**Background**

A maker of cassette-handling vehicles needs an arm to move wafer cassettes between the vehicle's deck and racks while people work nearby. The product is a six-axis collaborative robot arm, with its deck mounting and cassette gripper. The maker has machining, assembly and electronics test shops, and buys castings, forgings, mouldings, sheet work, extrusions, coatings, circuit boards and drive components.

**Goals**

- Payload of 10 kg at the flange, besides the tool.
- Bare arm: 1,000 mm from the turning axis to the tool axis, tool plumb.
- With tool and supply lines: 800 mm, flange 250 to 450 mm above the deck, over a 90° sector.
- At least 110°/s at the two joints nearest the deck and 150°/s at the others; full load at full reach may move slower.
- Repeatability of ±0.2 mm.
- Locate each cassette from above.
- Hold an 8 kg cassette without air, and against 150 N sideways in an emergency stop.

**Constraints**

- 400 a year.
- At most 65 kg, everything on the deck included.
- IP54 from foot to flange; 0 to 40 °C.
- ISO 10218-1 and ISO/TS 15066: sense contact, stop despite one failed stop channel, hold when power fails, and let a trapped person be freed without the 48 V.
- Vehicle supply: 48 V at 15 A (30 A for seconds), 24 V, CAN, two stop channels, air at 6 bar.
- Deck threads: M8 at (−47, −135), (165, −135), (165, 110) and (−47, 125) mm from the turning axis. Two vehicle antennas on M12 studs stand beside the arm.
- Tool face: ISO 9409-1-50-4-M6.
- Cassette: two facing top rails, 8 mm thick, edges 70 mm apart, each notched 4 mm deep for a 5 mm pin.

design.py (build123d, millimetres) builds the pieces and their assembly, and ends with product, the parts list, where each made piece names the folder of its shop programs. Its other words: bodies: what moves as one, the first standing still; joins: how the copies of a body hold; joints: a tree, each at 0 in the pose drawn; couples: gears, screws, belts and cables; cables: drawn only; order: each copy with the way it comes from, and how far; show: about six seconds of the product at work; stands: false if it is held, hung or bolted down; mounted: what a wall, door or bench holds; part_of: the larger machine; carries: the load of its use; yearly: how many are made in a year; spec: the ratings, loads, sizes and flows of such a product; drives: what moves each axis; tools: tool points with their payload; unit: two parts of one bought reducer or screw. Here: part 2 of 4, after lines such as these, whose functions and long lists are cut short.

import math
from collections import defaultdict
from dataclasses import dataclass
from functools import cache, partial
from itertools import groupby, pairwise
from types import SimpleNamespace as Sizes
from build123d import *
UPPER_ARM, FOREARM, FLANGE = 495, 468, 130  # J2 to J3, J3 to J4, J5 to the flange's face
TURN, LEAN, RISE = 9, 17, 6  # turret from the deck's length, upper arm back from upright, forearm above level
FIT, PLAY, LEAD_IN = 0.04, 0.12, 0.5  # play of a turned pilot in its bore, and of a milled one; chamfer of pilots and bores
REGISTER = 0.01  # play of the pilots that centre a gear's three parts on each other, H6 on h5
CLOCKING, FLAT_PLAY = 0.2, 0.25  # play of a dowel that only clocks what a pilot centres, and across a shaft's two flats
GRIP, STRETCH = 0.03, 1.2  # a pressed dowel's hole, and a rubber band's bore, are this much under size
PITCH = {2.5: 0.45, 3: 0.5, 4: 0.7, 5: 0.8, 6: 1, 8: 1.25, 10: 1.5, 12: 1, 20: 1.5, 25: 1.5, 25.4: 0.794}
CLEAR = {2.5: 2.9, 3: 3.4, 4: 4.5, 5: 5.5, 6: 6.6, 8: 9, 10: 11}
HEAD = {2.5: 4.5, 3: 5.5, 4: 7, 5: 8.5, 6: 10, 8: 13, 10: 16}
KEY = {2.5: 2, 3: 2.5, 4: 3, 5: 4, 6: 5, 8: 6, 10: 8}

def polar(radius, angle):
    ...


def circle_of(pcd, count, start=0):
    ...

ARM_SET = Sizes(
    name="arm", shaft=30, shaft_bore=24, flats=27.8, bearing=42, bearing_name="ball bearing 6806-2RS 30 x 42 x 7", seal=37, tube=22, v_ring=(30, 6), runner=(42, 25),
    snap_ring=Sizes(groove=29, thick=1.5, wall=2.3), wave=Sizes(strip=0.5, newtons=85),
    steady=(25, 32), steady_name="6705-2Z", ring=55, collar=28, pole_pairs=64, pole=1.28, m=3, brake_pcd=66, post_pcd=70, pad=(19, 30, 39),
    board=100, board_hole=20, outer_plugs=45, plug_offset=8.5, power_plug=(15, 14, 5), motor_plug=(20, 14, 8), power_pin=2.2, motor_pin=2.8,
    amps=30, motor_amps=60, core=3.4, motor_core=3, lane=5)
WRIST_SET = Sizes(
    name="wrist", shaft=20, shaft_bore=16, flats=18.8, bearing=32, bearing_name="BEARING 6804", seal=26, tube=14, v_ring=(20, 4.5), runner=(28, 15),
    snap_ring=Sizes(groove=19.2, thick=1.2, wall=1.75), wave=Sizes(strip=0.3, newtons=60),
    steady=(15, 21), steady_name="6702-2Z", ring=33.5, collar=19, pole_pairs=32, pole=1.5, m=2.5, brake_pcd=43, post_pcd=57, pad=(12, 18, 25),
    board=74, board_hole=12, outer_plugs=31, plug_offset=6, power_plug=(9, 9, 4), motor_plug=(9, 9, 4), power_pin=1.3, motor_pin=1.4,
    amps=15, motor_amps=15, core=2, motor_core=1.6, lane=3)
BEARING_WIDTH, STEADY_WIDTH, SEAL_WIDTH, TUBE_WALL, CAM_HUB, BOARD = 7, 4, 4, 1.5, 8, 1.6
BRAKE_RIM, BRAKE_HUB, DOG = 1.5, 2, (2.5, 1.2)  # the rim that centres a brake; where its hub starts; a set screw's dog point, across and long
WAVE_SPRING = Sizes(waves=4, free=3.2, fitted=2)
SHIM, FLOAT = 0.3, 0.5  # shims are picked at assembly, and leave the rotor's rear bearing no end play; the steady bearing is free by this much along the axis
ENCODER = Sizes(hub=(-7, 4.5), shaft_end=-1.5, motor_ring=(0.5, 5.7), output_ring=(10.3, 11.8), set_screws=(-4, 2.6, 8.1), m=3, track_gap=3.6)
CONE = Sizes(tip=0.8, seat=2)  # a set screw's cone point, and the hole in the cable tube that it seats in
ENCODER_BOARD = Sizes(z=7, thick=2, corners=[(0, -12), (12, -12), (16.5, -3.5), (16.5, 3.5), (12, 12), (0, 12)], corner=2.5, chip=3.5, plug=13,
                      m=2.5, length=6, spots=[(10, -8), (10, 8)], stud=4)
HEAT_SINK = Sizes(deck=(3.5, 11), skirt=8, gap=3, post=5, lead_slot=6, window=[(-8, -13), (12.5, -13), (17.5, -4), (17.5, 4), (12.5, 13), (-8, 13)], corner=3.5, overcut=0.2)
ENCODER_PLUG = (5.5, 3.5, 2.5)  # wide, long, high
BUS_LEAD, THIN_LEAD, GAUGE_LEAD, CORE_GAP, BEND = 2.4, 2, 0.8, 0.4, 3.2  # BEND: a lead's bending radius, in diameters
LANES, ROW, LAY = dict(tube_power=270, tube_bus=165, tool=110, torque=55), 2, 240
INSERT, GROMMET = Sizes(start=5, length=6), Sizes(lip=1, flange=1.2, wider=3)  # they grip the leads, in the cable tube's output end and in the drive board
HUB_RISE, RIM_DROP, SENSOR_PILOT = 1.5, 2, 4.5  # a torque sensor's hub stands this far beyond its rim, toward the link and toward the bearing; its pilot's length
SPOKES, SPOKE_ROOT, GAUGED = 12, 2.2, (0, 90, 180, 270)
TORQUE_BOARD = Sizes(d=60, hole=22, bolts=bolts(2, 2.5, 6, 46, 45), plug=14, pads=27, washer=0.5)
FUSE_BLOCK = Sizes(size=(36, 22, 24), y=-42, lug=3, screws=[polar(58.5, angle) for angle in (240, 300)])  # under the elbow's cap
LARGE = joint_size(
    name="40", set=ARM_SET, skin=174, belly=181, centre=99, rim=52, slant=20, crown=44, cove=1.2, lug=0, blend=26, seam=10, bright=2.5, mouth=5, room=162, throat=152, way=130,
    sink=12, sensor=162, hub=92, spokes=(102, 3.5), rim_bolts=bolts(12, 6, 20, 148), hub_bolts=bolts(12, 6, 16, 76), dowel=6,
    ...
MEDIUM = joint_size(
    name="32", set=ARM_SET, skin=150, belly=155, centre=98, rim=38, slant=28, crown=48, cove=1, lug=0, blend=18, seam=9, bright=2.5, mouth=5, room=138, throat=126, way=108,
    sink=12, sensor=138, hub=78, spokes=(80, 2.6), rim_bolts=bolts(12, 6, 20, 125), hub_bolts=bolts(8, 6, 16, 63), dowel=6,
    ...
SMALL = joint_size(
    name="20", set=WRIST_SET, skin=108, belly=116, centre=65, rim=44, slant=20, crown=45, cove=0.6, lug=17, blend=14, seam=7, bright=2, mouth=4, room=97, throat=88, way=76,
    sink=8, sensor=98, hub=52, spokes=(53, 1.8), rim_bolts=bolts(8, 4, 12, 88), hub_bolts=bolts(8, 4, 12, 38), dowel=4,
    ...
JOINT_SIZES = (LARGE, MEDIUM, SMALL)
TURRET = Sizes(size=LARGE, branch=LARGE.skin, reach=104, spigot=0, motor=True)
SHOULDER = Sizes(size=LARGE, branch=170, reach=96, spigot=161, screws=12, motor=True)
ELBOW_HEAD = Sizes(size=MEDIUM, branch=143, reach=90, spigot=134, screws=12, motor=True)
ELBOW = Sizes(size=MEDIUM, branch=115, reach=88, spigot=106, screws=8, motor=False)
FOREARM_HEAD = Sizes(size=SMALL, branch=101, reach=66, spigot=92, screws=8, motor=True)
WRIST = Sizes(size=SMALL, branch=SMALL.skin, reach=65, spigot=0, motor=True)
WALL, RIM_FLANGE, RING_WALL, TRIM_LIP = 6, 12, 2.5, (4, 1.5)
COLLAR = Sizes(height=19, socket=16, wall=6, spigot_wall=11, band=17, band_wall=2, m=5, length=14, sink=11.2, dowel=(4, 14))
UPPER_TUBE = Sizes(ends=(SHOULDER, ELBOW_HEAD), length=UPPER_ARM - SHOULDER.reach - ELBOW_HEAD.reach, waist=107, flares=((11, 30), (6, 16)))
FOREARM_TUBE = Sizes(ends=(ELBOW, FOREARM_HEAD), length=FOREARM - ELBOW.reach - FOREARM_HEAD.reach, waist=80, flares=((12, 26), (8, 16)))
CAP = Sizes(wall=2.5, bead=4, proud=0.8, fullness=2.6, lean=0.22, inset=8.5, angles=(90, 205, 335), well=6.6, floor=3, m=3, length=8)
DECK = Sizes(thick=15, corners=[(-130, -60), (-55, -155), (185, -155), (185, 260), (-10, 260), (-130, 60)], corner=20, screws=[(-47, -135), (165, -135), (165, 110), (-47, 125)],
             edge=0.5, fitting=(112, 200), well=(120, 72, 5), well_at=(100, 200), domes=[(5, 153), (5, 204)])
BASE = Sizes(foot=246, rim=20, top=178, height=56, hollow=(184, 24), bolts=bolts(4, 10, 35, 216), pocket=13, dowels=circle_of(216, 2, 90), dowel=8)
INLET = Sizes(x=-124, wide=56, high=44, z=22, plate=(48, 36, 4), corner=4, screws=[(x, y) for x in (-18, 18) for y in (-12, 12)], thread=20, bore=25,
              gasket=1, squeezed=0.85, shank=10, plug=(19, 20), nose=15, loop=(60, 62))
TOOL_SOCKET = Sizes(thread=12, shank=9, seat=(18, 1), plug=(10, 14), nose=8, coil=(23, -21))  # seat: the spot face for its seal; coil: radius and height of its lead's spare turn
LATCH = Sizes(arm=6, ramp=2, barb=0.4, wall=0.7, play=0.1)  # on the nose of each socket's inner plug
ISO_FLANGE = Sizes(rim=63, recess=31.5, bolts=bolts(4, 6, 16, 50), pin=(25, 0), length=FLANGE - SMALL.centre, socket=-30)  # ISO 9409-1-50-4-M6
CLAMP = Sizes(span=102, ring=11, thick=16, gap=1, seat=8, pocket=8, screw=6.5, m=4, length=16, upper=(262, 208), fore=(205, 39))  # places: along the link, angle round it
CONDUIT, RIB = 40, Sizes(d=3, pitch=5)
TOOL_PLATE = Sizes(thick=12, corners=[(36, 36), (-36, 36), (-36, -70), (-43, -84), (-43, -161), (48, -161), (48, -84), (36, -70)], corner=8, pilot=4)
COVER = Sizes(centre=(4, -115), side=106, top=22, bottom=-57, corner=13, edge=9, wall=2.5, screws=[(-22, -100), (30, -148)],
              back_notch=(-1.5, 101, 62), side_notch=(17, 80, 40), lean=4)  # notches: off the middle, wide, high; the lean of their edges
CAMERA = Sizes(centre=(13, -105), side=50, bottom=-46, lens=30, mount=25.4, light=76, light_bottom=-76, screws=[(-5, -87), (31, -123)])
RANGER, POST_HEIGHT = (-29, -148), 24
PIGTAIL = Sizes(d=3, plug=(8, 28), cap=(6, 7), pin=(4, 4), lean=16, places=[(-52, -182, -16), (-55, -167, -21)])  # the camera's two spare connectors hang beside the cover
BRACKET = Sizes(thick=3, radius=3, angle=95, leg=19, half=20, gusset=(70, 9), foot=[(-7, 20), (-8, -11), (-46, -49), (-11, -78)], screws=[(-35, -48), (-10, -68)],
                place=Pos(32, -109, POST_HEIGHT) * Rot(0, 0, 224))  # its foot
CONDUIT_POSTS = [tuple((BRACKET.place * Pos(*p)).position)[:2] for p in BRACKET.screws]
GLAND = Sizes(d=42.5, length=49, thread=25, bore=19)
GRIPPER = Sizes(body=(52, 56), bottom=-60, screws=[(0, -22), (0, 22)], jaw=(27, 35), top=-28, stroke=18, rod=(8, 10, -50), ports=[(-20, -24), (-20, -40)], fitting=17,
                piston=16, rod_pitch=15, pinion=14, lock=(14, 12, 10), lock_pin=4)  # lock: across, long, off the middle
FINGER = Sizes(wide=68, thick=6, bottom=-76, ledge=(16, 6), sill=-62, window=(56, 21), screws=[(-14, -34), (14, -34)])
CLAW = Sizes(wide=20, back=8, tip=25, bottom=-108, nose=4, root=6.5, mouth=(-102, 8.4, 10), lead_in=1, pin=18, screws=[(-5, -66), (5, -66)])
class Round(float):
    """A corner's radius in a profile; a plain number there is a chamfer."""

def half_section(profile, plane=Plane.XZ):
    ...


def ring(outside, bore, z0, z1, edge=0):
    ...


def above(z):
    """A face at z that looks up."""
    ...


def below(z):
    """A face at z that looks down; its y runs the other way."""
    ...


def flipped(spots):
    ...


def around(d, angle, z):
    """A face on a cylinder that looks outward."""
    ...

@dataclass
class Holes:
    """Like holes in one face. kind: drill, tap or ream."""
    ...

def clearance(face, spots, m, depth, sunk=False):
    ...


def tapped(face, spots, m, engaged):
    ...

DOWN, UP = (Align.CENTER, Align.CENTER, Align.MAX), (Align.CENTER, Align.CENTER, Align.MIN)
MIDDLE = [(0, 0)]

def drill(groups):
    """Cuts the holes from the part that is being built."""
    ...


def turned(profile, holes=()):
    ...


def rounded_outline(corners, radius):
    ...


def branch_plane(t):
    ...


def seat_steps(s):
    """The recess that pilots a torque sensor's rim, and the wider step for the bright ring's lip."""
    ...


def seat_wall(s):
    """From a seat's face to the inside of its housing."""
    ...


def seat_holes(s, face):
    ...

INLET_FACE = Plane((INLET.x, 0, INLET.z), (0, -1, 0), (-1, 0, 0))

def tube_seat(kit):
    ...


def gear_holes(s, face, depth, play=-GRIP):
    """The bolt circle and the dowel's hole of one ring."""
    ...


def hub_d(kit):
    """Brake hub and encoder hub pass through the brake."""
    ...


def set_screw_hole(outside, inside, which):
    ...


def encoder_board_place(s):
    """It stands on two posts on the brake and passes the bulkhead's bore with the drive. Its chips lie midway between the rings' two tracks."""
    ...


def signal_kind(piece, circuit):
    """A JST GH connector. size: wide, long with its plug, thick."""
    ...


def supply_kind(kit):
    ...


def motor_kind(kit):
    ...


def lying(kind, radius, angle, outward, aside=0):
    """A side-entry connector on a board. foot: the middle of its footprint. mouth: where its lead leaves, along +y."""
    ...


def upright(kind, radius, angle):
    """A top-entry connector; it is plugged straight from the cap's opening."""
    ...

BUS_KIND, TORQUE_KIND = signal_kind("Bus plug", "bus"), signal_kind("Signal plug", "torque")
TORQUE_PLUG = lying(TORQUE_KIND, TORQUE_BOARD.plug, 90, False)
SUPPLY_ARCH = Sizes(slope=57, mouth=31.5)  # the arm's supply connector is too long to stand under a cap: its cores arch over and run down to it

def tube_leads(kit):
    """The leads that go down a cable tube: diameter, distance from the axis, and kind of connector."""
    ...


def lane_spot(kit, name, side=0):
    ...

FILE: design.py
def board_plugs(s):
    """Supply and bus each have two connectors side by side in the circuit: one for the cable tube, one for the branch."""
    kit = s.set
    plugs = {name: upright(kind, radius + 2 * BEND * d, LANES[name]) for name, (d, radius, kind) in tube_leads(kit).items()}
    if kit is ARM_SET:
        plugs["tube_power"] = lying(supply_kind(kit), SUPPLY_ARCH.mouth, LANES["tube_power"], False)
    return dict(
        plugs, branch_power=lying(supply_kind(kit), kit.outer_plugs, 90, True, kit.plug_offset), branch_bus=lying(BUS_KIND, kit.outer_plugs, 90, True, -kit.plug_offset),
        motor=lying(motor_kind(kit), kit.outer_plugs, s.leads, True), brake=lying(signal_kind("Brake plug", "brake"), kit.outer_plugs, s.leads + 180, True))


# ---------------------------------------------------------------- tool flange, clamps, tool

def flange_profile():
    s, f = SMALL, ISO_FLANGE
    return [(0, 6 - f.length), (f.recess, 6 - f.length), (f.recess, -f.length, LEAD_IN), (f.rim, -f.length, LEAD_IN), (f.rim, 8 - f.length),
            (84, 8 - f.length, 2), (84, -20), (s.skin, -15), (s.skin, 0), *seat_steps(s)[::-1], (s.way, -s.sink), (s.way, -14), (66, -20),
            (66, -42), (0, -42)]


TOOL_SOCKET_WALL = around(84, 90, ISO_FLANGE.socket)
TOOL_SOCKET_FACE = TOOL_SOCKET_WALL.offset(-TOOL_SOCKET.seat[1])


def flange_holes():
    f, face = ISO_FLANGE, below(-ISO_FLANGE.length)
    return Sizes(seat=seat_holes(SMALL, above(0)), face=[tapped(face, f.bolts.spots, f.bolts.m, 10.5), Holes(face, [f.pin], 6, 8, "ream", through=False)],
                 side=[Holes(TOOL_SOCKET_WALL, MIDDLE, TOOL_SOCKET.thread, TOOL_SOCKET.shank + 1, "tap", counterbore=TOOL_SOCKET.seat)])


def make_tool_flange():
    holes = flange_holes()
    return turned(flange_profile(), holes.seat + holes.face + holes.side)


def strap_outline(d):
    with BuildSketch() as half:
        Circle(d / 2 + CLAMP.ring)
        Circle(d / 2, mode=Mode.SUBTRACT)
        split(bisect_by=Plane.YZ.offset(CLAMP.gap / 2))
    return half.sketch


def saddle_outline(d):
    """The web between an arm's tube, at the origin, and the conduit."""
    near, far = CLAMP.gap / 2, CLAMP.span - CLAMP.gap / 2
    large, small = d / 2 + CLAMP.ring, CONDUIT / 2 + CLAMP.ring
    with BuildSketch() as web:
        Circle(large)
        Polygon((0, -small - 4), (far, -small), (far, small), (0, small + 4), align=None)
        fillet(web.vertices().filter_by_position(Axis.X, 10, large - 1), 14)
        split(bisect_by=Plane.YZ.offset(near))
        Circle(d / 2, mode=Mode.SUBTRACT)
        with Locations((CLAMP.span, 0)):
            Circle(CONDUIT / 2, mode=Mode.SUBTRACT)
    return web.sketch


def clamp_face(x, way):
    return Plane((x, 0, CLAMP.thick / 2), (0, 1, 0), (way, 0, 0))


def clamp_spots(d):
    return circle_of(d + 2 * CLAMP.screw, 2)


def strap_holes(d):
    return [clearance(clamp_face(CLAMP.seat, 1), clamp_spots(d), CLAMP.m, CLAMP.seat)]


def saddle_holes(d):
    engaged = CLAMP.length - CLAMP.seat
    return [tapped(clamp_face(CLAMP.gap / 2, -1), clamp_spots(d), CLAMP.m, engaged), tapped(clamp_face(CLAMP.span - CLAMP.gap / 2, 1), clamp_spots(CONDUIT), CLAMP.m, engaged)]


def saddle(d):
    with BuildPart() as piece:
        extrude(saddle_outline(d), CLAMP.thick, (0, 0, 1))
        drill(saddle_holes(d))
    return piece.part


def strap(d):
    """A half ring with a pocket for each screw's head, between two cheeks."""
    with BuildPart() as piece:
        extrude(strap_outline(d), CLAMP.thick, (0, 0, 1))
        with BuildSketch(clamp_face(CLAMP.seat, 1)):
            with PolarLocations(d / 2 + CLAMP.screw + CLAMP.ring / 2, 2):
                SlotCenterToCenter(CLAMP.ring, CLAMP.pocket)
        extrude(amount=d, mode=Mode.SUBTRACT)
        drill(strap_holes(d))
    return piece.part


def make_upper_arm_saddle(): return saddle(UPPER_TUBE.waist)
def make_forearm_saddle(): return saddle(FOREARM_TUBE.waist)
def make_upper_arm_clamp(): return strap(UPPER_TUBE.waist)
def make_forearm_clamp(): return strap(FOREARM_TUBE.waist)
def make_conduit_clamp(): return strap(CONDUIT)


def tool_plate_holes():
    thick, face = TOOL_PLATE.thick, below(-TOOL_PLATE.thick)
    return [clearance(face, ISO_FLANGE.bolts.spots, 6, thick, sunk=True), Holes(face, [ISO_FLANGE.pin], 6 - GRIP, thick, "ream"),
            Holes(face, GRIPPER.screws, 5, thick, "tap"), clearance(face, flipped(CAMERA.screws), 4, thick), Holes(face, flipped(COVER.screws), 4, thick, "tap"),
            Holes(face, flipped([RANGER]), 12, thick, "tap"), clearance(face, flipped(CONDUIT_POSTS), 5, thick)]


def make_tool_plate():
    with BuildPart() as plate:
        extrude(rounded_outline(TOOL_PLATE.corners, TOOL_PLATE.corner), TOOL_PLATE.thick, (0, 0, -1))
        pilot = ISO_FLANGE.recess - PLAY
        revolve(half_section([(0, 0), (pilot, 0), (pilot, TOOL_PLATE.pilot, LEAD_IN), (0, TOOL_PLATE.pilot)]), Axis.Z)
        drill(tool_plate_holes())
    return plate.part


def post_profile():
    return [(0, 0), (14, 0, LEAD_IN), (14, POST_HEIGHT, LEAD_IN), (0, POST_HEIGHT)]


def post_holes():
    return [Holes(face, MIDDLE, 5, POST_HEIGHT / 2, "tap") for face in (below(0), above(POST_HEIGHT))]


def make_conduit_post(): return turned(post_profile(), post_holes())


def gland_face():
    """The back of the bracket's upright, about the gland's hole; z runs with the leads."""
    b = BRACKET
    (up_x, up_z), (out_x, out_z) = polar(1, b.angle), polar(1, b.angle - 90)
    return Plane((b.radius * out_x + b.leg * up_x, 0, b.thick + b.radius * (1 + out_z) + b.leg * up_z), (up_x, 0, up_z), (out_x, 0, out_z))


def gusset_corners():
    """The bracket's upright about the gland's hole, without its round top; it runs the whole length of the foot."""
    b, (long, high) = BRACKET, BRACKET.gusset
    return [(-b.leg, -b.half), (0, -b.half), polar(b.half, 25), (high - b.leg, long), (-b.leg, long)]


def make_gland_bracket():
    b = BRACKET
    with BuildPart() as bracket:
        with BuildSketch():
            Polygon((0, b.half), *b.foot, (0, -b.gusset[0]), align=None)
            with Locations(*b.screws):
                Circle(CLEAR[5] / 2, mode=Mode.SUBTRACT)
        extrude(amount=b.thick)
        with BuildSketch(Plane.YZ):
            with Locations((b.half, 0)):
                Rectangle(b.half + b.gusset[0], b.thick, align=(Align.MAX, Align.MIN))
        revolve(axis=Axis((0, 0, b.thick + b.radius), (0, -1, 0)), revolution_arc=b.angle)
        with BuildSketch(gland_face()):
            Polygon(*gusset_corners(), align=None)
            Circle(b.half)
            Circle((GLAND.thread + 0.6) / 2, mode=Mode.SUBTRACT)
            split(bisect_by=Plane.YZ.offset(-b.leg))
        extrude(amount=b.thick)
    return bracket.part


def finger_holes():
    """The finger lies on its back: x across, y up the tool, z outward."""
    return [clearance(above(FINGER.thick), FINGER.screws + CLAW.screws, 4, FINGER.thick)]


def finger_window():
    with BuildSketch() as window:
        with Locations((0, FINGER.sill + FINGER.window[1] / 2)):
            RectangleRounded(*FINGER.window, 4.5)
    return window.sketch


def make_finger():
    """A frame that carries a claw under the gripper."""
    with BuildPart() as finger:
        with Locations((0, FINGER.bottom)):
            Box(FINGER.wide, GRIPPER.top - FINGER.bottom, FINGER.thick, align=(Align.CENTER, Align.MIN, Align.MIN))
            Box(FINGER.wide, FINGER.ledge[1], FINGER.ledge[0], align=(Align.CENTER, Align.MIN, Align.MIN))
        extrude(finger_window(), FINGER.thick, mode=Mode.SUBTRACT)
        drill(finger_holes())
    return finger.part


def claw_outline():
    """The claw lies on its side: x outward, y up the tool."""
    c, heel = CLAW, GRIPPER.jaw[1]
    with BuildSketch() as outline:
        Polygon((c.back, c.bottom), (c.tip - c.nose, c.bottom), (c.tip, c.bottom + c.nose), (c.tip, FINGER.bottom), (heel, FINGER.bottom), (heel, FINGER.sill),
                (c.back, FINGER.sill), align=None)
        fillet(outline.vertices().sort_by_distance((c.tip, FINGER.bottom, 0))[0], c.root)
    return outline.sketch


def claw_holes():
    heel, sole = Plane((GRIPPER.jaw[1], 0, CLAW.wide / 2), (0, 0, -1), (1, 0, 0)), Plane((CLAW.pin, CLAW.bottom, CLAW.wide / 2), (1, 0, 0), (0, -1, 0))
    return [tapped(heel, CLAW.screws, 4, 10), Holes(sole, MIDDLE, 5 - GRIP, 31, "ream", through=False, pointed=True)]


def make_claw():
    """Its mouth takes the cassette's 8 mm top rail between two lips, and the dowel across the mouth keys into the rail's notch."""
    (low, high, deep), tip, c = CLAW.mouth, CLAW.tip, CLAW.lead_in
    with BuildPart() as claw:
        extrude(claw_outline(), CLAW.wide, (0, 0, 1))
        with BuildSketch():
            Polygon((tip - deep, low), (tip - c, low), (tip, low - c), (tip, low + high + c), (tip - c, low + high), (tip - deep, low + high), align=None)
        extrude(amount=CLAW.wide, mode=Mode.SUBTRACT)
        drill(claw_holes())
    return claw.part


def cover_block(wall=0):
    with BuildPart() as block:
        with BuildSketch(above(COVER.bottom)):
            with Locations(COVER.centre):
                RectangleRounded(COVER.side - 2 * wall, COVER.side - 2 * wall, COVER.corner - wall)
        extrude(amount=COVER.top - COVER.bottom - wall, taper=1)
        fillet(block.edges().group_by(Axis.Z)[-1], COVER.edge - wall)
    return block.part


def cover_outside():
    with BuildPart() as outside:
        add(cover_block())
        with Locations(*COVER.screws):
            add(turned([(0, 0), (CLEAR[4], 0), (CLEAR[4], COVER.wall), (8.5, COVER.wall), (9.5, COVER.top + 1), (0, COVER.top + 1)]), mode=Mode.SUBTRACT)
    return outside.part


def cover_notches(beyond=COVER.corner):
    """The cover's back, and its side from there to the leads, are open, so that it slides off forward. beyond: how far the cuts run on outside"""
    (x, y), half, (across, *back), (along, *side) = COVER.centre, COVER.side / 2, COVER.back_notch, COVER.side_notch
    with BuildPart() as notches:
        for origin, way, size in (((x + across, y + half), (0, -1), back), ((x - half, y + along), (1, 0), side)):
            with BuildSketch(Plane((*origin, COVER.bottom), (-way[1], way[0], 0), (*way, 0)).offset(-beyond)):
                Trapezoid(*size, 90 - COVER.lean, align=(Align.CENTER, Align.MIN))
            extrude(amount=beyond + COVER.corner)
    return notches.part


def cover_inside():
    """The room under the cover, round its two screw bosses"""
    with BuildPart() as inside:
        add(cover_block(COVER.wall))
        with Locations(*COVER.screws):
            Cone(6.2, 6.8, COVER.top, align=UP, mode=Mode.SUBTRACT)
        fillet([edge for root in inside.faces().sort_by(Axis.Z)[-1].inner_wires() for edge in root.edges()], COVER.wall / 2)
    return inside.part


def make_camera_cover():
    with BuildPart() as cover:
        add(cover_outside())
        add(cover_inside(), mode=Mode.SUBTRACT)
        add(cover_notches(), mode=Mode.SUBTRACT)
    return cover.part


# ---------------------------------------------------------------- bought pieces, drawn to their sizes

def socket_screw(m, length, button=False):
    head, high = (1.9 * m, 0.55 * m) if button else (HEAD[m], m)
    crown = [(head, 0.25), (0.9 * head, 0.4 * high), (0.45 * head, high)] if button else [(head, high, 0.1 * m)]
    with BuildPart() as screw:
        revolve(half_section([(0, -length), (m, -length, min(0.12 * m, 0.6)), (m, 0), (head, 0), *crown, (0, high)]), Axis.Z)
        with BuildSketch(above(high)):
            RegularPolygon((KEY[m] - 0.5 * button) / 2, 6, major_radius=False)
        extrude(amount=-0.55 * high, mode=Mode.SUBTRACT)
    return screw.part


def collar_screw():
    m, head = COLLAR.m, COLLAR.sink
    with BuildPart() as screw:
        revolve(half_section([(0, -COLLAR.length), (m, -COLLAR.length, 0.5), (m, (m - head) / 2), (head, 0), (0, 0)]), Axis.Z)
        with BuildSketch():
            RegularPolygon(1.5, 6, major_radius=False)
        extrude(amount=-2, mode=Mode.SUBTRACT)
    return screw.part


def pin(d, z0, z1):
    return turned([(0, z0), (d, z0, 0.1 * d), (d, z1, 0.1 * d), (0, z1)])


def with_hexagon(profile, flats, z0, z1, bore=0):
    with BuildPart() as piece:
        revolve(half_section(profile), Axis.Z)
        with BuildSketch(above(z0)):
            RegularPolygon(flats / 2, 6, major_radius=False)
            if bore:
                Circle(bore / 2, mode=Mode.SUBTRACT)
        extrude(amount=z1 - z0)
    return piece.part


def dog_screw():
    d, long = DOG
    return turned([(0, -6), (d, -6), (d, long - 6), (4, long - 6, 0.3), (4, 0, 0.4), (0, 0)])


def cone_screw():
    m = ENCODER.m
    return turned([(0, -3), (CONE.tip, -3), (m, (m - CONE.tip) / 2 - 3), (m, 0, 0.3), (0, 0)])


def encoder_post_holes(): return [Holes(above(ENCODER_BOARD.z), MIDDLE, ENCODER_BOARD.m, 5, "tap")]


def encoder_post():
    e = ENCODER_BOARD
    with BuildPart() as post:
        add(with_hexagon([(0, -e.stud), (e.m, -e.stud, 0.3), (e.m, 0), (0, 0)], 2 * e.m, 0, e.z))
        drill(encoder_post_holes())
    return post.part


def ball_bearing_ring(kit, outer):
    """The balls are drawn as one bead on the inner ring"""
    land, seat, middle = kit.shaft + 3.8 + 0.1 * outer, kit.bearing if outer else kit.shaft, BEARING_WIDTH / 2
    return turned([(seat, 0, 0.3), (land, 0, 0.3), (land, middle - 2), (land + 4, middle, Round(1.5)), (land, middle + 2), (land, BEARING_WIDTH, 0.3), (seat, BEARING_WIDTH, 0.3)])


def wave_spring(kit):
    """Its crests are drawn 0.2 into the bearing's outer ring."""
    swing = WAVE_SPRING.fitted + 0.2 - kit.wave.strip
    rims = [Edge.make_spline([Vector(*polar(d / 2, a), swing / 2 - polar(swing / 2, WAVE_SPRING.waves * a)[0]) for a in range(0, 360, 9)], periodic=True)
            for d in (kit.seal, kit.bearing - 0.4)]
    with BuildPart() as spring:
        add(Solid.extrude(Face.make_surface_from_curves(*rims), (0, 0, kit.wave.strip)))
    return spring.part


def snap_ring(kit):
    r = kit.snap_ring
    with BuildPart() as clip:
        revolve(half_section(ring(r.groove + 2 * r.wall, r.groove, 0, r.thick)), Axis.Z, 345)
    return clip.part


def tapped_through(b, z0, z1):
    return Holes(above(z1), b.spots, b.m, z1 - z0, "tap")


def outer_race_holes(s): return [tapped_through(s.gear_bolts, s.z_race - (10.5 if s is LARGE else 13), s.z_race)]
def inner_race_holes(s): return [tapped_through(s.hub_bolts, 0, 13), tapped_through(s.cup_bolts, s.roller + s.boss[1] - s.cup_bolts.length - 2, s.roller)]


def brake_holes(s):
    posts = Sizes(m=ENCODER_BOARD.m, spots=[tuple((encoder_board_place(s) * Pos(*p)).position)[:2] for p in ENCODER_BOARD.spots])
    return [tapped_through(b, s.brake.length - 7, s.brake.length) for b in (s.sink_bolts, posts)]


def grooved_pilot(s, z, way, length):
    """From a face at z to its pilot's tip, with an O-ring's groove at the pilot's foot."""
    (wider, deep), pilot = s.groove, s.pilot - REGISTER
    return [(s.pilot + wider, z), (s.pilot + wider, z - way * deep), (pilot, z - way * deep), (pilot, z + way * length, 0.3)]


def outer_race(s):
    """Size 40 has its bolt circle over the rollers, which lets them run on a wider circle."""
    race, bore, shoulder = s.race + 0.1, s.cup + 1.5, min(s.race_width + 1, s.z_race)
    return turned([(race, 0.5), (s.gear, 0.5, 0.3), (s.gear, s.z_race), *grooved_pilot(s, s.z_race, 1, s.pilot_length[0]), (bore, s.z_race + s.pilot_length[0]),
                   (bore, shoulder), (race, shoulder)], [*outer_race_holes(s), Holes(above(s.z_race), s.clocking, s.pins[0] + CLOCKING, 7)])


def inner_race(s):
    """Its face is no wider than the cup's boss, so that the diaphragm is free to swing. An O-ring round the sensor's pilot keeps the grease off the output face."""
    pilot, boss, top, (wider, deep), recess = s.eye - REGISTER, s.boss[0], s.roller + s.boss[1] - 0.5, s.groove, SENSOR_PILOT + 1
    return turned([(s.eye, deep, 0.2), (s.eye + wider, deep), (s.eye + wider, 0), (s.race, 0), (s.race, s.race_width), (boss, s.race_width), (boss, s.roller, Round(0.5)),
                   (pilot, s.roller), (pilot, top, 0.3), (s.set.tube + 0.8, top), (s.set.tube + 0.8, recess), (s.eye, recess)], inner_race_holes(s))


def flexspline(s):
    (boss, thick), z, inside = s.boss, s.roller, s.cup - 1.6
    return turned([(s.eye, z), (s.cup, z, Round(2)), (s.cup, s.z_adapter), (inside, s.z_adapter), (inside, z + 0.8, Round(1.2)), (boss, z + 0.8), (boss, z + thick), (s.eye, z + thick)],
                  [clearance(above(z + thick), s.cup_bolts.spots, s.cup_bolts.m, thick)])


def circular_spline(s):
    (front, rear), z0, z1 = s.pilot_length, s.z_spline, s.z_adapter
    return turned([(s.cup + 0.2, z0 - front), *grooved_pilot(s, z0, -1, front)[::-1], (s.gear, z0, 0.3), (s.gear, z1, 0.3), *grooved_pilot(s, z1, 1, rear),
                   (s.cup + 0.2, z1 + rear)], gear_holes(s, above(z1), s.teeth, CLOCKING))


def on_flats(profile, kit, holes=(), play=FIT):
    """A hub whose bore has the shaft's two flats."""
    with BuildPart() as hub:
        revolve(half_section(profile), Axis.Z)
        with BuildSketch():
            Circle((kit.shaft + play) / 2)
            Rectangle(kit.flats + FLAT_PLAY, 2 * kit.shaft, mode=Mode.INTERSECT)
        extrude(amount=200, both=True, mode=Mode.SUBTRACT)
        drill(holes)
    return hub.part


def cam_holes(s): return [Holes(around(s.set.shaft + 12, angle, s.z_cam + CAM_HUB / 2), MIDDLE, 4, 7, "tap") for angle in (0, 180)]


def wave_generator(s):
    hub, cam = s.set.shaft + 12, s.cup - 1.7
    return on_flats([(0, s.z_cam), (hub, s.z_cam), (hub, s.z_spline + 1), (cam, s.z_spline + 1, LEAD_IN), (cam, s.z_adapter, LEAD_IN), (0, s.z_adapter)], s.set, cam_holes(s), REGISTER)


def stator(s):
    z0, z1, coil, bore = s.z_stack, s.z_stack + s.stack, s.stator - 4, s.air_gap + 4
    return turned([(bore, z0 - s.winding, Round(2)), (coil, z0 - s.winding, Round(2)), (coil, z0), (s.stator - FIT, z0), (s.stator - FIT, z1), (coil, z1),
                   (coil, z1 + s.winding, Round(2)), (bore, z1 + s.winding, Round(2)), (bore, z1), (s.air_gap, z1), (s.air_gap, z0), (bore, z0)])


def brake_body(s):
    b, bore = s.brake, hub_d(s.set) + 1
    return turned([(bore, 0), (b.d, 0, 0.4), (b.d, b.length, LEAD_IN), (bore, b.length)], [clearance(above(b.length), b.bolts.spots, b.bolts.m, b.length), *brake_holes(s)])


def v_ring(kit):
    """On the cable tube, with its lip drawn 0.3 into the running washer at z = 0: it keeps the grease out of the hollow shaft."""
    (d, wide), bore = kit.v_ring, kit.tube
    return turned([(bore, -wide), (d - 2, -wide), (d - 2, -0.5 * wide), (bore + 2, -0.45 * wide), (d, -0.4), (d - 0.8, 0.3), (bore, -0.3 * wide)])


def seam_seal(s):
    """Bonded to a housing's mouth inside the blue ring, with its lip drawn 0.3 into the bright ring"""
    bore, d, back, face = s.sensor + 1, s.skin - 2 * RING_WALL, s.mouth, s.bright
    return turned([(bore, back - 1.2), (d - 1.4, face - 0.3), (d - 0.8, face), (bore + 1.2, back - 0.8), (d, back - 0.8), (d, back), (bore, back)])


def lead_holes(kit, z0, z1):
    return [Holes(above(z1), [lane_spot(kit, name, side) for side in ((1, 0, -1) if name == "tube_power" else (0,))], d, z1 - z0) for name, (d, *_) in tube_leads(kit).items()]


def cable_insert(kit):
    """Slit, so that it is laid round the plugged leads; squeezed into the cable tube's output end, it keeps them off the edge."""
    d = kit.tube - 2 * TUBE_WALL + 0.6
    return turned([(0, 0), (d, 0), (d, INSERT.length, LEAD_IN), (0, INSERT.length)], lead_holes(kit, 0, INSERT.length))


def board_grommet(kit):
    """Slit and squeezed likewise, in the drive board. It holds the leads clear of the turning tube's mouth, and keeps their twist off the plugs."""
    g, hole, top = GROMMET, kit.board_hole, BOARD + GROMMET.flange
    return turned([(0, -g.lip), (hole - 1, -g.lip), (hole + 1.2, 0), (hole + 0.4, 0), (hole + 0.4, BOARD), (hole + g.wider, BOARD), (hole + g.wider, top, LEAD_IN), (0, top)],
                  lead_holes(kit, -g.lip, top))


def socket_back(socket):
    """From the axis to the thread: the recess that the inner plug latches in."""
    back, bore = -socket.shank, socket.nose + LATCH.play
    ledge, wide = back + LATCH.arm, bore + 2 * LATCH.barb
    floor = ledge + LATCH.ramp + LATCH.play
    return [(0, floor), (wide, floor), (wide, ledge), (bore, ledge), (bore, back, 0.3), (socket.thread, back, LEAD_IN)]


def inner_plug(socket):
    (d, long), nose, tip = socket.plug, socket.nose, LATCH.arm + LATCH.ramp
    bore = nose - 2 * LATCH.wall
    with BuildPart() as plug:
        revolve(half_section([(bore, 0), (nose, 0), (nose, LATCH.arm), (nose + 2 * LATCH.barb, LATCH.arm), (nose, tip), (bore, tip)]), Axis.Z)
        Box(d, 2.5, tip, align=UP, mode=Mode.INTERSECT)
        add(pin(d, -long, 0))
    return plug.part


def fuse_block():
    f = FUSE_BLOCK
    with BuildPart() as holder:
        with BuildSketch():
            SlotCenterPoint((0, f.screws[1][1]), f.screws[1], 8)
        extrude(amount=f.lug)
        with Locations((0, f.y)):
            Box(*f.size, align=UP)
        drill([clearance(above(f.lug), f.screws, 4, f.lug)])
    return holder.part


def motor_ring_holes(kit): return set_screw_hole(kit.ring, hub_d(kit), 1)
def output_ring_holes(kit): return set_screw_hole(kit.collar, tube_seat(kit), 2)


def motor_magnet_ring(kit):
    """Its tracks look up; its lip stops on the encoder hub."""
    (z0, z1), bore, lip = ENCODER.motor_ring, hub_d(kit) + FIT / 2, kit.steady[1] - 1
    return turned([(bore, z0, 0.3), (kit.ring, z0), (kit.ring, z1), (lip, z1), (lip, ENCODER.hub[1]), (bore, ENCODER.hub[1])], motor_ring_holes(kit))


def output_magnet_ring(kit):
    """Its tracks look down. Its hub slides in the steady bearing, so no thrust of the rotor reaches it, and it lifts out by hand."""
    (z0, z1), bore, journal = ENCODER.output_ring, tube_seat(kit), kit.steady[0] - REGISTER
    foot, collar = ENCODER.hub[1] - STEADY_WIDTH, ENCODER.hub[1] + FLOAT
    return turned([(bore, foot), (journal, foot, 0.3), (journal, collar), (kit.collar, collar), (kit.collar, z0), (kit.ring, z0), (kit.ring, z1), (bore, z1)], output_ring_holes(kit))


def block(size, align=UP):
    with BuildPart() as piece:
        Box(*size, align=align)
    return piece.part


def camera_holes():
    return [Holes(above(-TOOL_PLATE.thick), CAMERA.screws, 4, 10, "tap"), Holes(below(CAMERA.bottom), flipped([CAMERA.centre]), CAMERA.mount, 8, "tap")]  # C-mount


def camera():
    with BuildPart() as body:
        with BuildSketch(above(CAMERA.bottom)):
            with Locations(CAMERA.centre):
                RectangleRounded(CAMERA.side, CAMERA.side, 4)
        extrude(amount=-TOOL_PLATE.thick - CAMERA.bottom)
        drill(camera_holes())
    return body.part


def ring_light():
    z = CAMERA.light_bottom - CAMERA.bottom
    return turned([(0, 4), (CAMERA.mount, 4, LEAD_IN), (CAMERA.mount, 0), (CAMERA.light, 0, 1), (CAMERA.light, z, 1), (CAMERA.light - 8, z), (CAMERA.lens + 8, z + 14),
                   (CAMERA.lens, z + 14), (CAMERA.lens, z + 5, 1), (0, z + 5)])


def pigtail_plug():
    (d, long), (tip, proud) = PIGTAIL.plug, PIGTAIL.pin
    return turned([(0, 0), (PIGTAIL.d + 2, 0), (d, -d), (d, -long, 1), (tip, -long), (tip, -long - proud, LEAD_IN), (0, -long - proud)])


def dust_cap():
    (d, long), (bore, deep) = PIGTAIL.cap, PIGTAIL.pin
    return turned([(0, -deep), (bore - 0.2, -deep), (bore - 0.2, 0), (d, 0), (d, -long, Round(1.5)), (0, -long)])


def tool_gland():
    d, back = GLAND.d, -GLAND.length
    with BuildPart() as gland:
        revolve(half_section([(CONDUIT + 0.5, back), (d + 3, back, 1), (d + 3, back + 8, 1), (d, back + 8), (d, back + 11), (d + 3, back + 11, 1), (d + 3, -12, 2), (d - 5, -12),
                              (d - 5, 0), (GLAND.thread, 0), (GLAND.thread, 11, 1), (GLAND.bore, 11, 1), (GLAND.bore, back + 30), (CONDUIT + 0.5, back + 24)]), Axis.Z)
        with Locations(*(around(d, angle, back + 18) for angle in range(45, 360, 90))):
            Box(5, 10, 2, align=UP, mode=Mode.SUBTRACT)  # windows of its latches
    return gland.part


def rod_face(way):
    return Plane((way * GRIPPER.body[0] / 2, 0, GRIPPER.rod[2]), (0, way, 0), (way, 0, 0))


PORT_FACE = Plane((0, -GRIPPER.body[1] / 2, 0), (1, 0, 0), (0, -1, 0))


def port_holes(): return [Holes(PORT_FACE, GRIPPER.ports, 5, 5, "tap")]


ROD_SPOTS = [(GRIPPER.rod[1], 0), (-GRIPPER.rod[1], GRIPPER.rod_pitch)]  # a jaw's rack, and its piston rod


def gripper_body():
    """Each boss holds an end lock: at full spread a sprung pin drops into a groove of the jaw's rack, and only the closing air lifts it. Its inside is not drawn"""
    g, high, (d, _, z) = GRIPPER, -TOOL_PLATE.thick - GRIPPER.bottom, GRIPPER.rod
    with BuildPart() as body:
        with BuildSketch(above(g.bottom)):
            RectangleRounded(*g.body, 2)
        extrude(amount=high)
        with Locations(*(Plane((way * g.lock[2], way * g.body[1] / 2, z), z_dir=(0, way, 0)) for way in (1, -1))):
            add(pin(g.lock[0], -2, g.lock[1]))
        drill([clearance(below(g.bottom), g.screws, 5, high, sunk=True), *(Holes(rod_face(way), ROD_SPOTS, d + 0.06, 46) for way in (1, -1))])
        drill([*port_holes(), Holes(below(g.bottom), MIDDLE, g.pinion + 0.06, z + d / 2 + 1 - g.bottom)])
    return body.part


def gripper_pinion():
    """Between the two racks; it is drawn to the roots of its teeth"""
    d, y, z = GRIPPER.rod
    root, neck = 2 * y - d - 0.2, z - d / 2 - 0.5
    return turned([(0, GRIPPER.bottom), (GRIPPER.pinion, GRIPPER.bottom), (GRIPPER.pinion, neck), (root, neck), (root, z + d / 2 + 1), (0, z + d / 2 + 1)])


FINGER_FACE = Plane((GRIPPER.jaw[1], 0, 0), (0, 1, 0), (1, 0, 0))

def jaw_holes(): return [Holes(FINGER_FACE, FINGER.screws, 4, 7.5, "tap")]


def gripper_jaw():
    (inner, outer), (d, y, z), half = GRIPPER.jaw, GRIPPER.rod, GRIPPER.lock_pin / 2 + 0.1
    with BuildPart() as jaw:
        with Locations((inner, 0, GRIPPER.top)):
            Box(outer - inner, 44, 28, align=(Align.MIN, Align.CENTER, Align.MAX))
        with Locations(rod_face(1).offset(1)):
            with Locations(*ROD_SPOTS):
                Cylinder(d / 2, 47, align=DOWN)
        with Locations(Plane((GRIPPER.lock[2] - GRIPPER.stroke, y, z), z_dir=(1, 0, 0))):
            add(turned(ring(d + 1, d - 2.5, -half, half)), mode=Mode.SUBTRACT)
        drill(jaw_holes())
    return jaw.part


# ---------------------------------------------------------------- list of pieces

PIECES, SHAPES = {}, {}
GREY, BLUE, BLACK, STEEL, CONDUIT_GREY = "#85868e paint", "#0c4a9c plastic", "black plastic", "blackened steel", "#55555a plastic"
CAST, WROUGHT = "aluminium A356", "aluminium 6061-T6"


def made(name, material, finish):
    folder = name.lower().replace(" ", "_")
    PIECES[name], SHAPES[name] = {"folder": folder, "material": material, "finish": finish}, globals()["make_" + folder]


def bought(name, shape, label, **more):
    PIECES[name], SHAPES[name] = {"bought": label, **more}, shape
    return name


def xyz(v):
    return [round(c, 4) for c in v]


def female(groups):
    return [{"male": False, "d": h.d, "pitch": PITCH[h.d], "from": xyz(h.face.from_local_coords((*p, 0))), "to": xyz(h.face.from_local_coords((*p, -h.depth)))}
            for h in groups for p in h.spots]


def male(d, z):
    return [{"male": True, "d": d, "pitch": PITCH[d], "from": [0, 0, 0], "to": [0, 0, z]}]


def screw(m, length):
    return bought(f"Screw M{m}x{length}", partial(socket_screw, m, length), f"ISO4762 M{m}x{length}")


def dowel(d, length):
    return bought(f"Dowel {d}x{length}", partial(pin, d, 0, length), f"ISO2338 {d}x{length}")


for name in ("Base", "Turret", "Shoulder head", "Upper arm tube", "Elbow head", "Elbow", "Forearm tube", "Forearm head", "Wrist housing"):
    made(name, CAST, GREY)
for name in ("Shoulder band", "Upper arm band", "Elbow band", "Wrist band"):
    made(name, "rubber EPDM", "#8d8e95 plastic")
for name in ("Tool flange", "Tool plate", "Conduit post", "Finger", "Claw", "Upper arm saddle", "Forearm saddle", "Upper arm clamp", "Forearm clamp", "Conduit clamp"):
    made(name, WROUGHT, "aluminium")
made("Deck plate", WROUGHT, "#97989e paint")
made("Connector plate", "mild steel S235", "zinc steel")
made("Inlet gasket", "rubber EPDM", "black rubber")
made("Gland bracket", "mild steel S235", "zinc steel")
made("Camera cover", "ABS", "#ecece0 plastic")
made("Torque board", "FR4", "green plastic")

for s in JOINT_SIZES:
    made(f"Cap {s.name}", "ABS", BLUE)
    made(f"Cap gasket {s.name}", "foam", "black rubber")  # closed-cell EPDM sponge
    made(f"Seam ring {s.name}", WROUGHT, "#0b3566 paint")
    made(f"Torque sensor {s.name}", "alloy steel 42CrMo4", "steel")
    made(f"Rotor shaft {s.name}", "steel C45", "steel")
    made(f"Cable tube {s.name}", "stainless steel 304", "stainless steel")
    for name in ("Trim ring", "Gear case", "Adapter flange", "Motor case", "Heat sink"):
        made(f"{name} {s.name}", WROUGHT, "aluminium")
    gear = f"strain wave reducer set, size {s.name}, {s.ratio}:1"
    roller = f"crossed roller bearing {s.eye} x {s.gear} x {s.roller}, sealed, {s.race} mm pitch circle, {s.moment} N m tilting"
    motor = f"frameless servo motor {s.stator} x {s.stack}, 48 V {s.watts} W, {s.torque} N m"
    steel = dict(material="steel", finish="steel")
    bought(f"Circular spline {s.name}", partial(circular_spline, s), gear, grams=s.grams["spline"], material="steel", finish=STEEL)
    bought(f"Flexspline {s.name}", partial(flexspline, s), gear, grams=s.grams["cup"], **steel)
    bought(f"Wave generator {s.name}", partial(wave_generator, s), gear, grams=s.grams["cam"], threads=female(cam_holes(s)), **steel)
    bought(f"Output bearing outer {s.name}", partial(outer_race, s), roller, grams=s.grams["outer"], threads=female(outer_race_holes(s)), **steel)
    bought(f"Output bearing inner {s.name}", partial(inner_race, s), roller, grams=s.grams["inner"], threads=female(inner_race_holes(s)), **steel)
    bought(f"Stator {s.name}", partial(stator, s), motor, grams=s.grams["stator"], material="steel", finish="copper")
    bought(f"Rotor {s.name}", partial(turned, ring(s.air_gap - 1, s.rotor_bore, s.z_stack, s.z_stack + s.stack, 0.3)), motor, grams=s.grams["rotor"], material="steel", finish=STEEL)
    brake = f"spring-applied brake 24 V {s.brake.watts} W, {s.brake.torque} N m"
    bought(f"Brake body {s.name}", partial(brake_body, s), brake, grams=s.brake.grams, threads=female(brake_holes(s)), material="steel", finish=STEEL)
    bought(f"Brake hub {s.name}", partial(on_flats, ring(hub_d(s.set), 0, BRAKE_HUB, s.brake.length + ENCODER.hub[0] - 0.1), s.set), brake, grams=20 if s.set is ARM_SET else 8, **steel)
    for name, bore in (("O ring", s.pilot), ("Output O ring", s.eye)):
        bought(f"{name} {s.name}", partial(Torus, (bore + s.cord) / 2, s.cord / 2), f"ORING {bore}x{s.cord}", material="rubber NBR")
    bought(f"Seam seal {s.name}", partial(seam_seal, s), f"slim V-ring {s.sensor + 1} x {s.skin - 2 * RING_WALL:g}, low-friction lip", material="rubber NBR", finish="black rubber")

for kit in (ARM_SET, WRIST_SET):
    made(f"Drive board {kit.name}", "FR4", "green plastic")
    made(f"Encoder board {kit.name}", "FR4", "green plastic")
    made(f"Encoder hub {kit.name}", WROUGHT, "aluminium")
    (bore, outside), middle = kit.steady, sum(kit.steady) / 2
    steady = f"ball bearing {kit.steady_name} {bore} x {outside} x {STEADY_WIDTH}"
    bought(f"Steady bearing inner {kit.name}", partial(turned, ring(middle, bore, 0, STEADY_WIDTH, 0.2)), steady, **steel)
    bought(f"Steady bearing outer {kit.name}", partial(turned, ring(outside, middle + 0.1, 0, STEADY_WIDTH, 0.3)), steady, **steel)
    bought(f"Ball bearing inner {kit.name}", partial(ball_bearing_ring, kit, outer=False), kit.bearing_name, **steel)
    bought(f"Ball bearing outer {kit.name}", partial(ball_bearing_ring, kit, outer=True), kit.bearing_name, **steel)
    bought(f"Wave spring {kit.name}", partial(wave_spring, kit), f"wave spring washer {kit.seal} x {kit.bearing} x {kit.wave.strip}, {WAVE_SPRING.free} free, {kit.wave.newtons} N at {WAVE_SPRING.fitted}",
           material="spring steel", finish="steel", flexible=True)
    bought(f"Snap ring {kit.name}", partial(snap_ring, kit), f"lugless circlip SW {kit.shaft}", material="spring steel", finish=STEEL, flexible=True)
    for side, wide, eye in (("Inner", kit.shaft + 3.6, kit.shaft + 0.1), ("Outer", kit.bearing - 0.1, kit.bearing - 4)):
        bought(f"{side} shim {kit.name}", partial(turned, ring(wide, eye, 0, SHIM)), f"shim washer {eye:g} x {wide:g} x {SHIM}, graded in steps of 0.02", **steel)
    bought(f"Shaft seal {kit.name}", partial(turned, [(kit.shaft, 0), (kit.seal, 0), (kit.seal, SEAL_WIDTH), (kit.shaft + 2, SEAL_WIDTH), (kit.shaft, 1)]),
           f"radial lip seal {kit.shaft} x {kit.seal} x {SEAL_WIDTH}", material="rubber NBR", finish="black rubber", grams=3)
    bought(f"V ring {kit.name}", partial(v_ring, kit), f"V-ring VA-{kit.tube}", material="rubber NBR", finish="black rubber")
    bought(f"Running washer {kit.name}", partial(turned, ring(*kit.runner, 0, 1)), f"hardened thrust washer AS {kit.runner[1]}{kit.runner[0]}", **steel)
    bought(f"Cable insert {kit.name}", partial(cable_insert, kit), f"slit multiple grommet, {kit.tube - 2 * TUBE_WALL:g} mm", material="rubber NBR", finish="black rubber")
    bought(f"Board grommet {kit.name}", partial(board_grommet, kit), f"slit multiple grommet with a flange, for a hole of {kit.board_hole} mm", material="rubber NBR", finish="black rubber")
    nonius = f"nonius magnet ring {kit.ring}, {kit.pole_pairs} and {kit.pole_pairs - 1} pole pairs"
    bought(f"Motor encoder ring {kit.name}", partial(motor_magnet_ring, kit), nonius + ", on a plain hub", material="aluminium", finish=BLACK, threads=female(motor_ring_holes(kit)))
    bought(f"Output encoder ring {kit.name}", partial(output_magnet_ring, kit), nonius + ", on a flanged hub", material="aluminium", finish=BLACK, threads=female(output_ring_holes(kit)))
    bought(f"Board post {kit.name}", partial(turned, ring(2 * kit.m, kit.m + 0.2, 0, HEAT_SINK.post)), f"plain spacer M{kit.m}x{HEAT_SINK.post}", material="brass", finish="brass")
    bought(f"Gap pad {kit.name}", partial(block, (*kit.pad[:2], HEAT_SINK.gap)), "soft insulating thermal pad, conductivity 6", material="silicone", finish="#7f9fc0 rubber")

GRIPPER_NAME = (f"parallel gripper cylinder with rack and pinion, two pistons, bore {GRIPPER.piston}, stroke {GRIPPER.stroke} a jaw, 6 bar, "
                "end locks that hold 400 N a jaw without air")
bought("Encoder post", encoder_post, f"hexagon spacer M{ENCODER_BOARD.m}x{ENCODER_BOARD.z}, male and female", material="brass", finish="brass",
       threads=male(ENCODER_BOARD.m, -ENCODER_BOARD.stud) + female(encoder_post_holes()))
bought("Cone set screw", cone_screw, f"set screw M{ENCODER.m}x3 with a cone point", material="steel", finish=STEEL, threads=male(ENCODER.m, (ENCODER.m - CONE.tip) / 2 - 3))
bought("Encoder plug", partial(block, ENCODER_PLUG), "keyed floating board-to-board connector, 8 poles: one half", material="PA6", finish=BLACK, grams=0.2)
bought("Strain gauge", partial(block, (9, 4, 0.3)), "strain gauge, half bridge, two grids of 1000 ohm 7 mm apart", material="PET", finish="orange plastic", grams=0.01)
bought("Wrist strain gauge", partial(block, (6.8, 4, 0.3)), "strain gauge, half bridge, two grids of 1000 ohm 5 mm apart", material="PET", finish="orange plastic", grams=0.01)
bought("Set screw", dog_screw, "set screw M4x6 with a dog point", material="steel", finish=STEEL, threads=male(4, DOG[1] - 6))
bought("Deck screw", partial(socket_screw, 8, DECK.thick - 8.5), "socket screw M8x20",  # drawn as far as the face of the vehicle's deck
       material="steel", finish="zinc steel", threads=male(8, 8.5 - DECK.thick), hosted=True)
bought("Deck dome", partial(turned, [(0, -12), (12, -12, LEAD_IN), (12, 0), (42, 0), (42, 12), (28, 37, Round(2)), (0, 37)]), "white antenna dome on an M12x1 stud",
       material="ABS", finish="#ecece0 plastic", grams=30, threads=male(12, -12))
bought("Cap screw", partial(socket_screw, CAP.m, CAP.length, True), f"ISO7380 M{CAP.m}x{CAP.length}", finish=STEEL)
bought("Collar screw", collar_screw, f"ISO10642 M{COLLAR.m}x{COLLAR.length}")
bought("Foot screw", partial(socket_screw, BASE.bolts.m, BASE.bolts.length), f"ISO4762 M{BASE.bolts.m}x{BASE.bolts.length}", finish="zinc steel")
bought("Foot washer", partial(turned, ring(20, 10.5, 0, 2)), "ISO7089 M10", finish="zinc steel")
bought("Base socket", partial(with_hexagon, [*socket_back(INLET), (INLET.thread, 0), (23, 0), (23, 22, 1), (19, 22), (19, 8), (0, 8)], 24, 0, 4),
       "keyed feed-through panel connector M23x1, sealed, 3 x 30 A and 4 signal poles", material="brass", finish="chrome", grams=60, threads=male(INLET.thread, -INLET.shank))
bought("Inlet plug", partial(inner_plug, INLET), "keyed, latched crimp connector, 3 x 30 A and 4 signal poles", material="PA6", finish=BLACK, grams=12)
bought("Tool socket", partial(with_hexagon, [*socket_back(TOOL_SOCKET), (TOOL_SOCKET.thread, 9, LEAD_IN), (8, 9), (8, 4), (0, 4)], 14, 0, 3),
       "keyed feed-through panel connector M12x1, sealed, 4 poles", material="brass", finish="chrome", grams=12, threads=male(TOOL_SOCKET.thread, -TOOL_SOCKET.shank))
bought("Flange plug", partial(inner_plug, TOOL_SOCKET), "keyed, latched crimp connector, 4 poles", material="PA6", finish=BLACK, grams=2)
bought("Deck fitting", partial(with_hexagon, [(19, -9), (25, -9, LEAD_IN), (25, 0), (50, 0), (50, 12), (56, 12, Round(2.5)), (56, 20, Round(3)), (CONDUIT + 0.5, 20), (CONDUIT + 0.5, 4), (19, 4)], 55, 0, 10, 45),
       "conduit gland M25x1.5 for 40 mm corrugated conduit", material="brass", finish="chrome", grams=170, threads=male(25, -9))
bought("Tool gland", tool_gland, "polyamide conduit gland M25x1.5 for 40 mm corrugated conduit", material="PA6", finish="#5d5f62 plastic", grams=35, threads=male(GLAND.thread, 11))
bought("Gland nut", partial(with_hexagon, ring(35, GLAND.thread, 0, 1.5), 30, 0, 7, GLAND.thread), "gland lock nut M25x1.5", material="brass", finish="chrome", grams=25,
       threads=female([Holes(above(7), MIDDLE, GLAND.thread, 7)]))
bought("Air fitting", partial(with_hexagon, [(2.5, -4), (5, -4, 0.4), (5, 0), (9.8, 0), (9.8, GRIPPER.fitting, LEAD_IN), (6, GRIPPER.fitting), (6, 4), (2.5, 4)], 10, 0, 8, 8),
       "push-in fitting M5 for 6 mm tube", material="brass", finish="chrome", grams=6, threads=male(5, -4))
bought("Fuse block", fuse_block, "three-pole terminal block with a 58 V 10 A blade fuse", material="PA6", finish=BLACK, grams=25)
bought("Camera", camera, "smart camera 24 V 4 W", material="aluminium", finish=BLACK, grams=150, threads=female(camera_holes()))
bought("Ring light", ring_light, "lens with LED ring light 24 V 3 W", material="aluminium", finish=BLACK, grams=160, threads=male(CAMERA.mount, 4))
bought("Distance sensor", partial(turned, [(0, 10), (12, 10, LEAD_IN), (12, 0), (30, 0, 1), (30, -54, Round(5)), (0, -54)]), "ultrasonic distance sensor 24 V 1 W",
       material="PBT", finish=BLACK, grams=50, threads=male(12, 10))
bought("Pigtail plug", pigtail_plug, "moulded plug on a pigtail of the camera's lead", material="PA6", finish=BLACK, grams=3)
bought("Dust cap", dust_cap, "push-on dust cap, 4 mm", material="silicone", finish="yellow plastic", grams=0.2)
bought("Gripper body", gripper_body, GRIPPER_NAME, material="aluminium", finish="aluminium", grams=340, threads=female(port_holes()))
bought("Gripper pinion", gripper_pinion, GRIPPER_NAME, material="steel", finish="steel", grams=15)
bought("Gripper jaw", gripper_jaw, GRIPPER_NAME, material="steel", finish="aluminium", grams=60, threads=female(jaw_holes()))

# ---------------------------------------------------------------- where the links stand

X, Y, Z = Vector(1, 0, 0), Vector(0, 1, 0), Vector(0, 0, 1)
UPWARD, FORWARD = Z.rotate(Axis.Y, -LEAN), X.rotate(Axis.Y, -RISE)  # along the upper arm and along the forearm
OVER = Rot(180, 0, 0)


def frame(origin, z, y):
    return Plane(origin, y.cross(z), z).location


def at(place, *point):
    return (place * Pos(*point)).position


def toward(place, *way):
    return at(place, *way) - place.position


def centre_of(place, t):
    return at(place, 0, 0, t.size.centre)


AT_DECK = Rot(0, 0, -TURN)
AT_BASE = AT_DECK * Pos(0, 0, DECK.thick)
AT_TURRET = Pos(0, 0, DECK.thick + BASE.height)
AT_SHOULDER = frame(centre_of(AT_TURRET, TURRET) + Y * TURRET.reach, Y, UPWARD)
AT_ELBOW_HEAD = frame(centre_of(AT_SHOULDER, SHOULDER) + UPWARD * UPPER_ARM - Y * MEDIUM.centre, Y, -UPWARD)
AT_ELBOW = frame(AT_ELBOW_HEAD.position, -Y, FORWARD)
AT_FOREARM_HEAD = frame(centre_of(AT_ELBOW, ELBOW) + FORWARD * FOREARM + Y * SMALL.centre, -Y, -FORWARD)
AT_WRIST = frame(AT_FOREARM_HEAD.position + Y * WRIST.reach + X * SMALL.centre, -X, -Y)
AT_HAND = frame(AT_WRIST.position + X * WRIST.reach - Z * SMALL.centre, Z, -X)
AT_FLANGE = Pos(AT_HAND.position) * Rot(0, 0, -TURN)
AT_TOOL = AT_FLANGE * Pos(0, 0, -ISO_FLANGE.length)
AT_GLAND = AT_TOOL * BRACKET.place * gland_face().location
ALONG_GLAND = toward(AT_GLAND, 0, 0, 1)
AT_INLET_PLUG = AT_BASE * INLET_FACE.location * Pos(0, 0, INLET.squeezed + INLET.plate[2] - INLET.shank)
AT_FLANGE_PLUG = AT_FLANGE * TOOL_SOCKET_FACE.location * Pos(0, 0, -TOOL_SOCKET.shank)
AT_PIGTAILS = [AT_TOOL * Pos(*point) * Rot(-PIGTAIL.lean, 0, 0) for point in PIGTAIL.places]
AT_FUSE = AT_ELBOW * Pos(0, 0, seat_wall(MEDIUM))
AT_UPPER_TUBE = AT_SHOULDER * branch_plane(SHOULDER).location
AT_FOREARM_TUBE = AT_ELBOW * branch_plane(ELBOW).location


def axis(name, piece, tee, place, body, seat, driven, outward, pose, limits, speed):
    """body carries the housing, driven the output; outward: the output is the side further from the base."""
    return Sizes(name=name, piece=piece, tee=tee, size=tee.size, place=place, body=body, seat=seat, driven=driven, outward=outward,
                 range=[limit - pose for limit in limits], speed=speed, rotor=name + " rotor")


FULL, ELBOW_RANGE = (-180, 180), (20, 340)  # the elbow is measured from folded; at 17 and 343 degrees the wrist would meet the shoulder
J1 = axis("J1", "Turret", TURRET, AT_TURRET, "turret", AT_BASE * Pos(0, 0, BASE.height), "base", False, TURN, FULL, 130)
J2 = axis("J2", "Shoulder head", SHOULDER, AT_SHOULDER, "upper arm", AT_TURRET * branch_plane(TURRET).location, "turret", False, -LEAN, FULL, 130)
J3 = axis("J3", "Elbow head", ELBOW_HEAD, AT_ELBOW_HEAD, "upper arm", AT_ELBOW * OVER, "forearm", True, 90 - LEAN + RISE, ELBOW_RANGE, 180)
J4 = axis("J4", "Forearm head", FOREARM_HEAD, AT_FOREARM_HEAD, "forearm", AT_WRIST * branch_plane(WRIST).location, "wrist", True, RISE, FULL, 180)
J5 = axis("J5", "Wrist housing", WRIST, AT_WRIST, "wrist", AT_HAND * branch_plane(WRIST).location, "hand", True, 0, FULL, 250)
J6 = axis("J6", "Wrist housing", WRIST, AT_HAND, "hand", AT_FLANGE, "tool", True, TURN, FULL, 250)
AXES = (J1, J2, J3, J4, J5, J6)

# ---------------------------------------------------------------- copies, joins and order of assembly

PLACES, JOINS = defaultdict(list), []
BODIES = defaultdict(list, base=[])


def put(name, body, place):
    PLACES[name].append(place)
    BODIES[body].append(f"{name}-{len(PLACES[name])}")
    return BODIES[body][-1]


def put_all(name, body, place, spots, z=0):
    return [put(name, body, place * Pos(x, y, z)) for x, y in spots]


def step(copies, way=None, travel=220):
    copies = [copies] if isinstance(copies, str) else list(copies)
    return [{"put": copies, "from": xyz(way), "travel": travel} if way is not None else {"put": copies}]


def group(name, steps, way, travel=220):
    return [{"group": name, "steps": steps}, *step("@" + name, way, travel)]


def screwed(b, body, place, z, travel=220):
    return step(put_all(screw(b.m, b.length), body, place, b.spots, z), toward(place, 0, 0, 1), travel)


def set_screw(body, place, d, which):
    """It bears on the diameter d."""
    name = bought("Encoder set screw", partial(pin, ENCODER.m, -3, 0), f"ISO4026 M{ENCODER.m}x3")
    return step(put(name, body, place * around(d + 6, 0, ENCODER.set_screws[which]).location), toward(place, 1, 0, 0), 60)


def put_plug(plug, body, board):
    """A board's socket and the plug on its lead are drawn as one block, of which only the socket is soldered"""
    name = bought(plug.piece, partial(block, plug.size, (Align.CENTER, Align.MAX, Align.CENTER)), f"{plug.label}: {plug.entry}-entry socket with plug",
                  material="PA6", finish=plug.finish, grams=plug.grams)
    return put(name, body, board * plug.mouth)


def screws_at(spots, m, length):
    return Sizes(spots=spots, m=m, length=length)


def join(a, b, how):
    JOINS.append([a, b, how])


def hub_place(j):
    return j.seat * Pos(0, 0, j.size.z_hub) * OVER


def torque_board_place(j):
    """It fits two ways round, and goes on with its connector toward its lead's lane."""
    lane = at(j.place, *lane_spot(j.size.set, "torque"))
    return min((hub_place(j) * Pos(0, 0, TORQUE_BOARD.washer) * Rot(0, 0, turn) for turn in (0, 180)), key=lambda place: abs((place * TORQUE_PLUG.mouth).position - lane))


def gauge_places(j):
    """On a flank of four spokes, at half depth, where the tilting moment strains nothing; y runs toward the link."""
    s = j.size
    flank = Pos((s.spokes[0] + s.way) / 4, s.spokes[1] / 2, -(s.sink + RIM_DROP) / 2) * Rot(-90, 0, 0)
    return [j.seat * Rot(0, 0, angle) * flank for angle in GAUGED]


def clocking_pin(j, length, z0, z1):
    return put(dowel(j.size.pins[0], length), j.body, j.place * Pos(*j.size.clocking[0], (z0 + z1 - length) / 2))
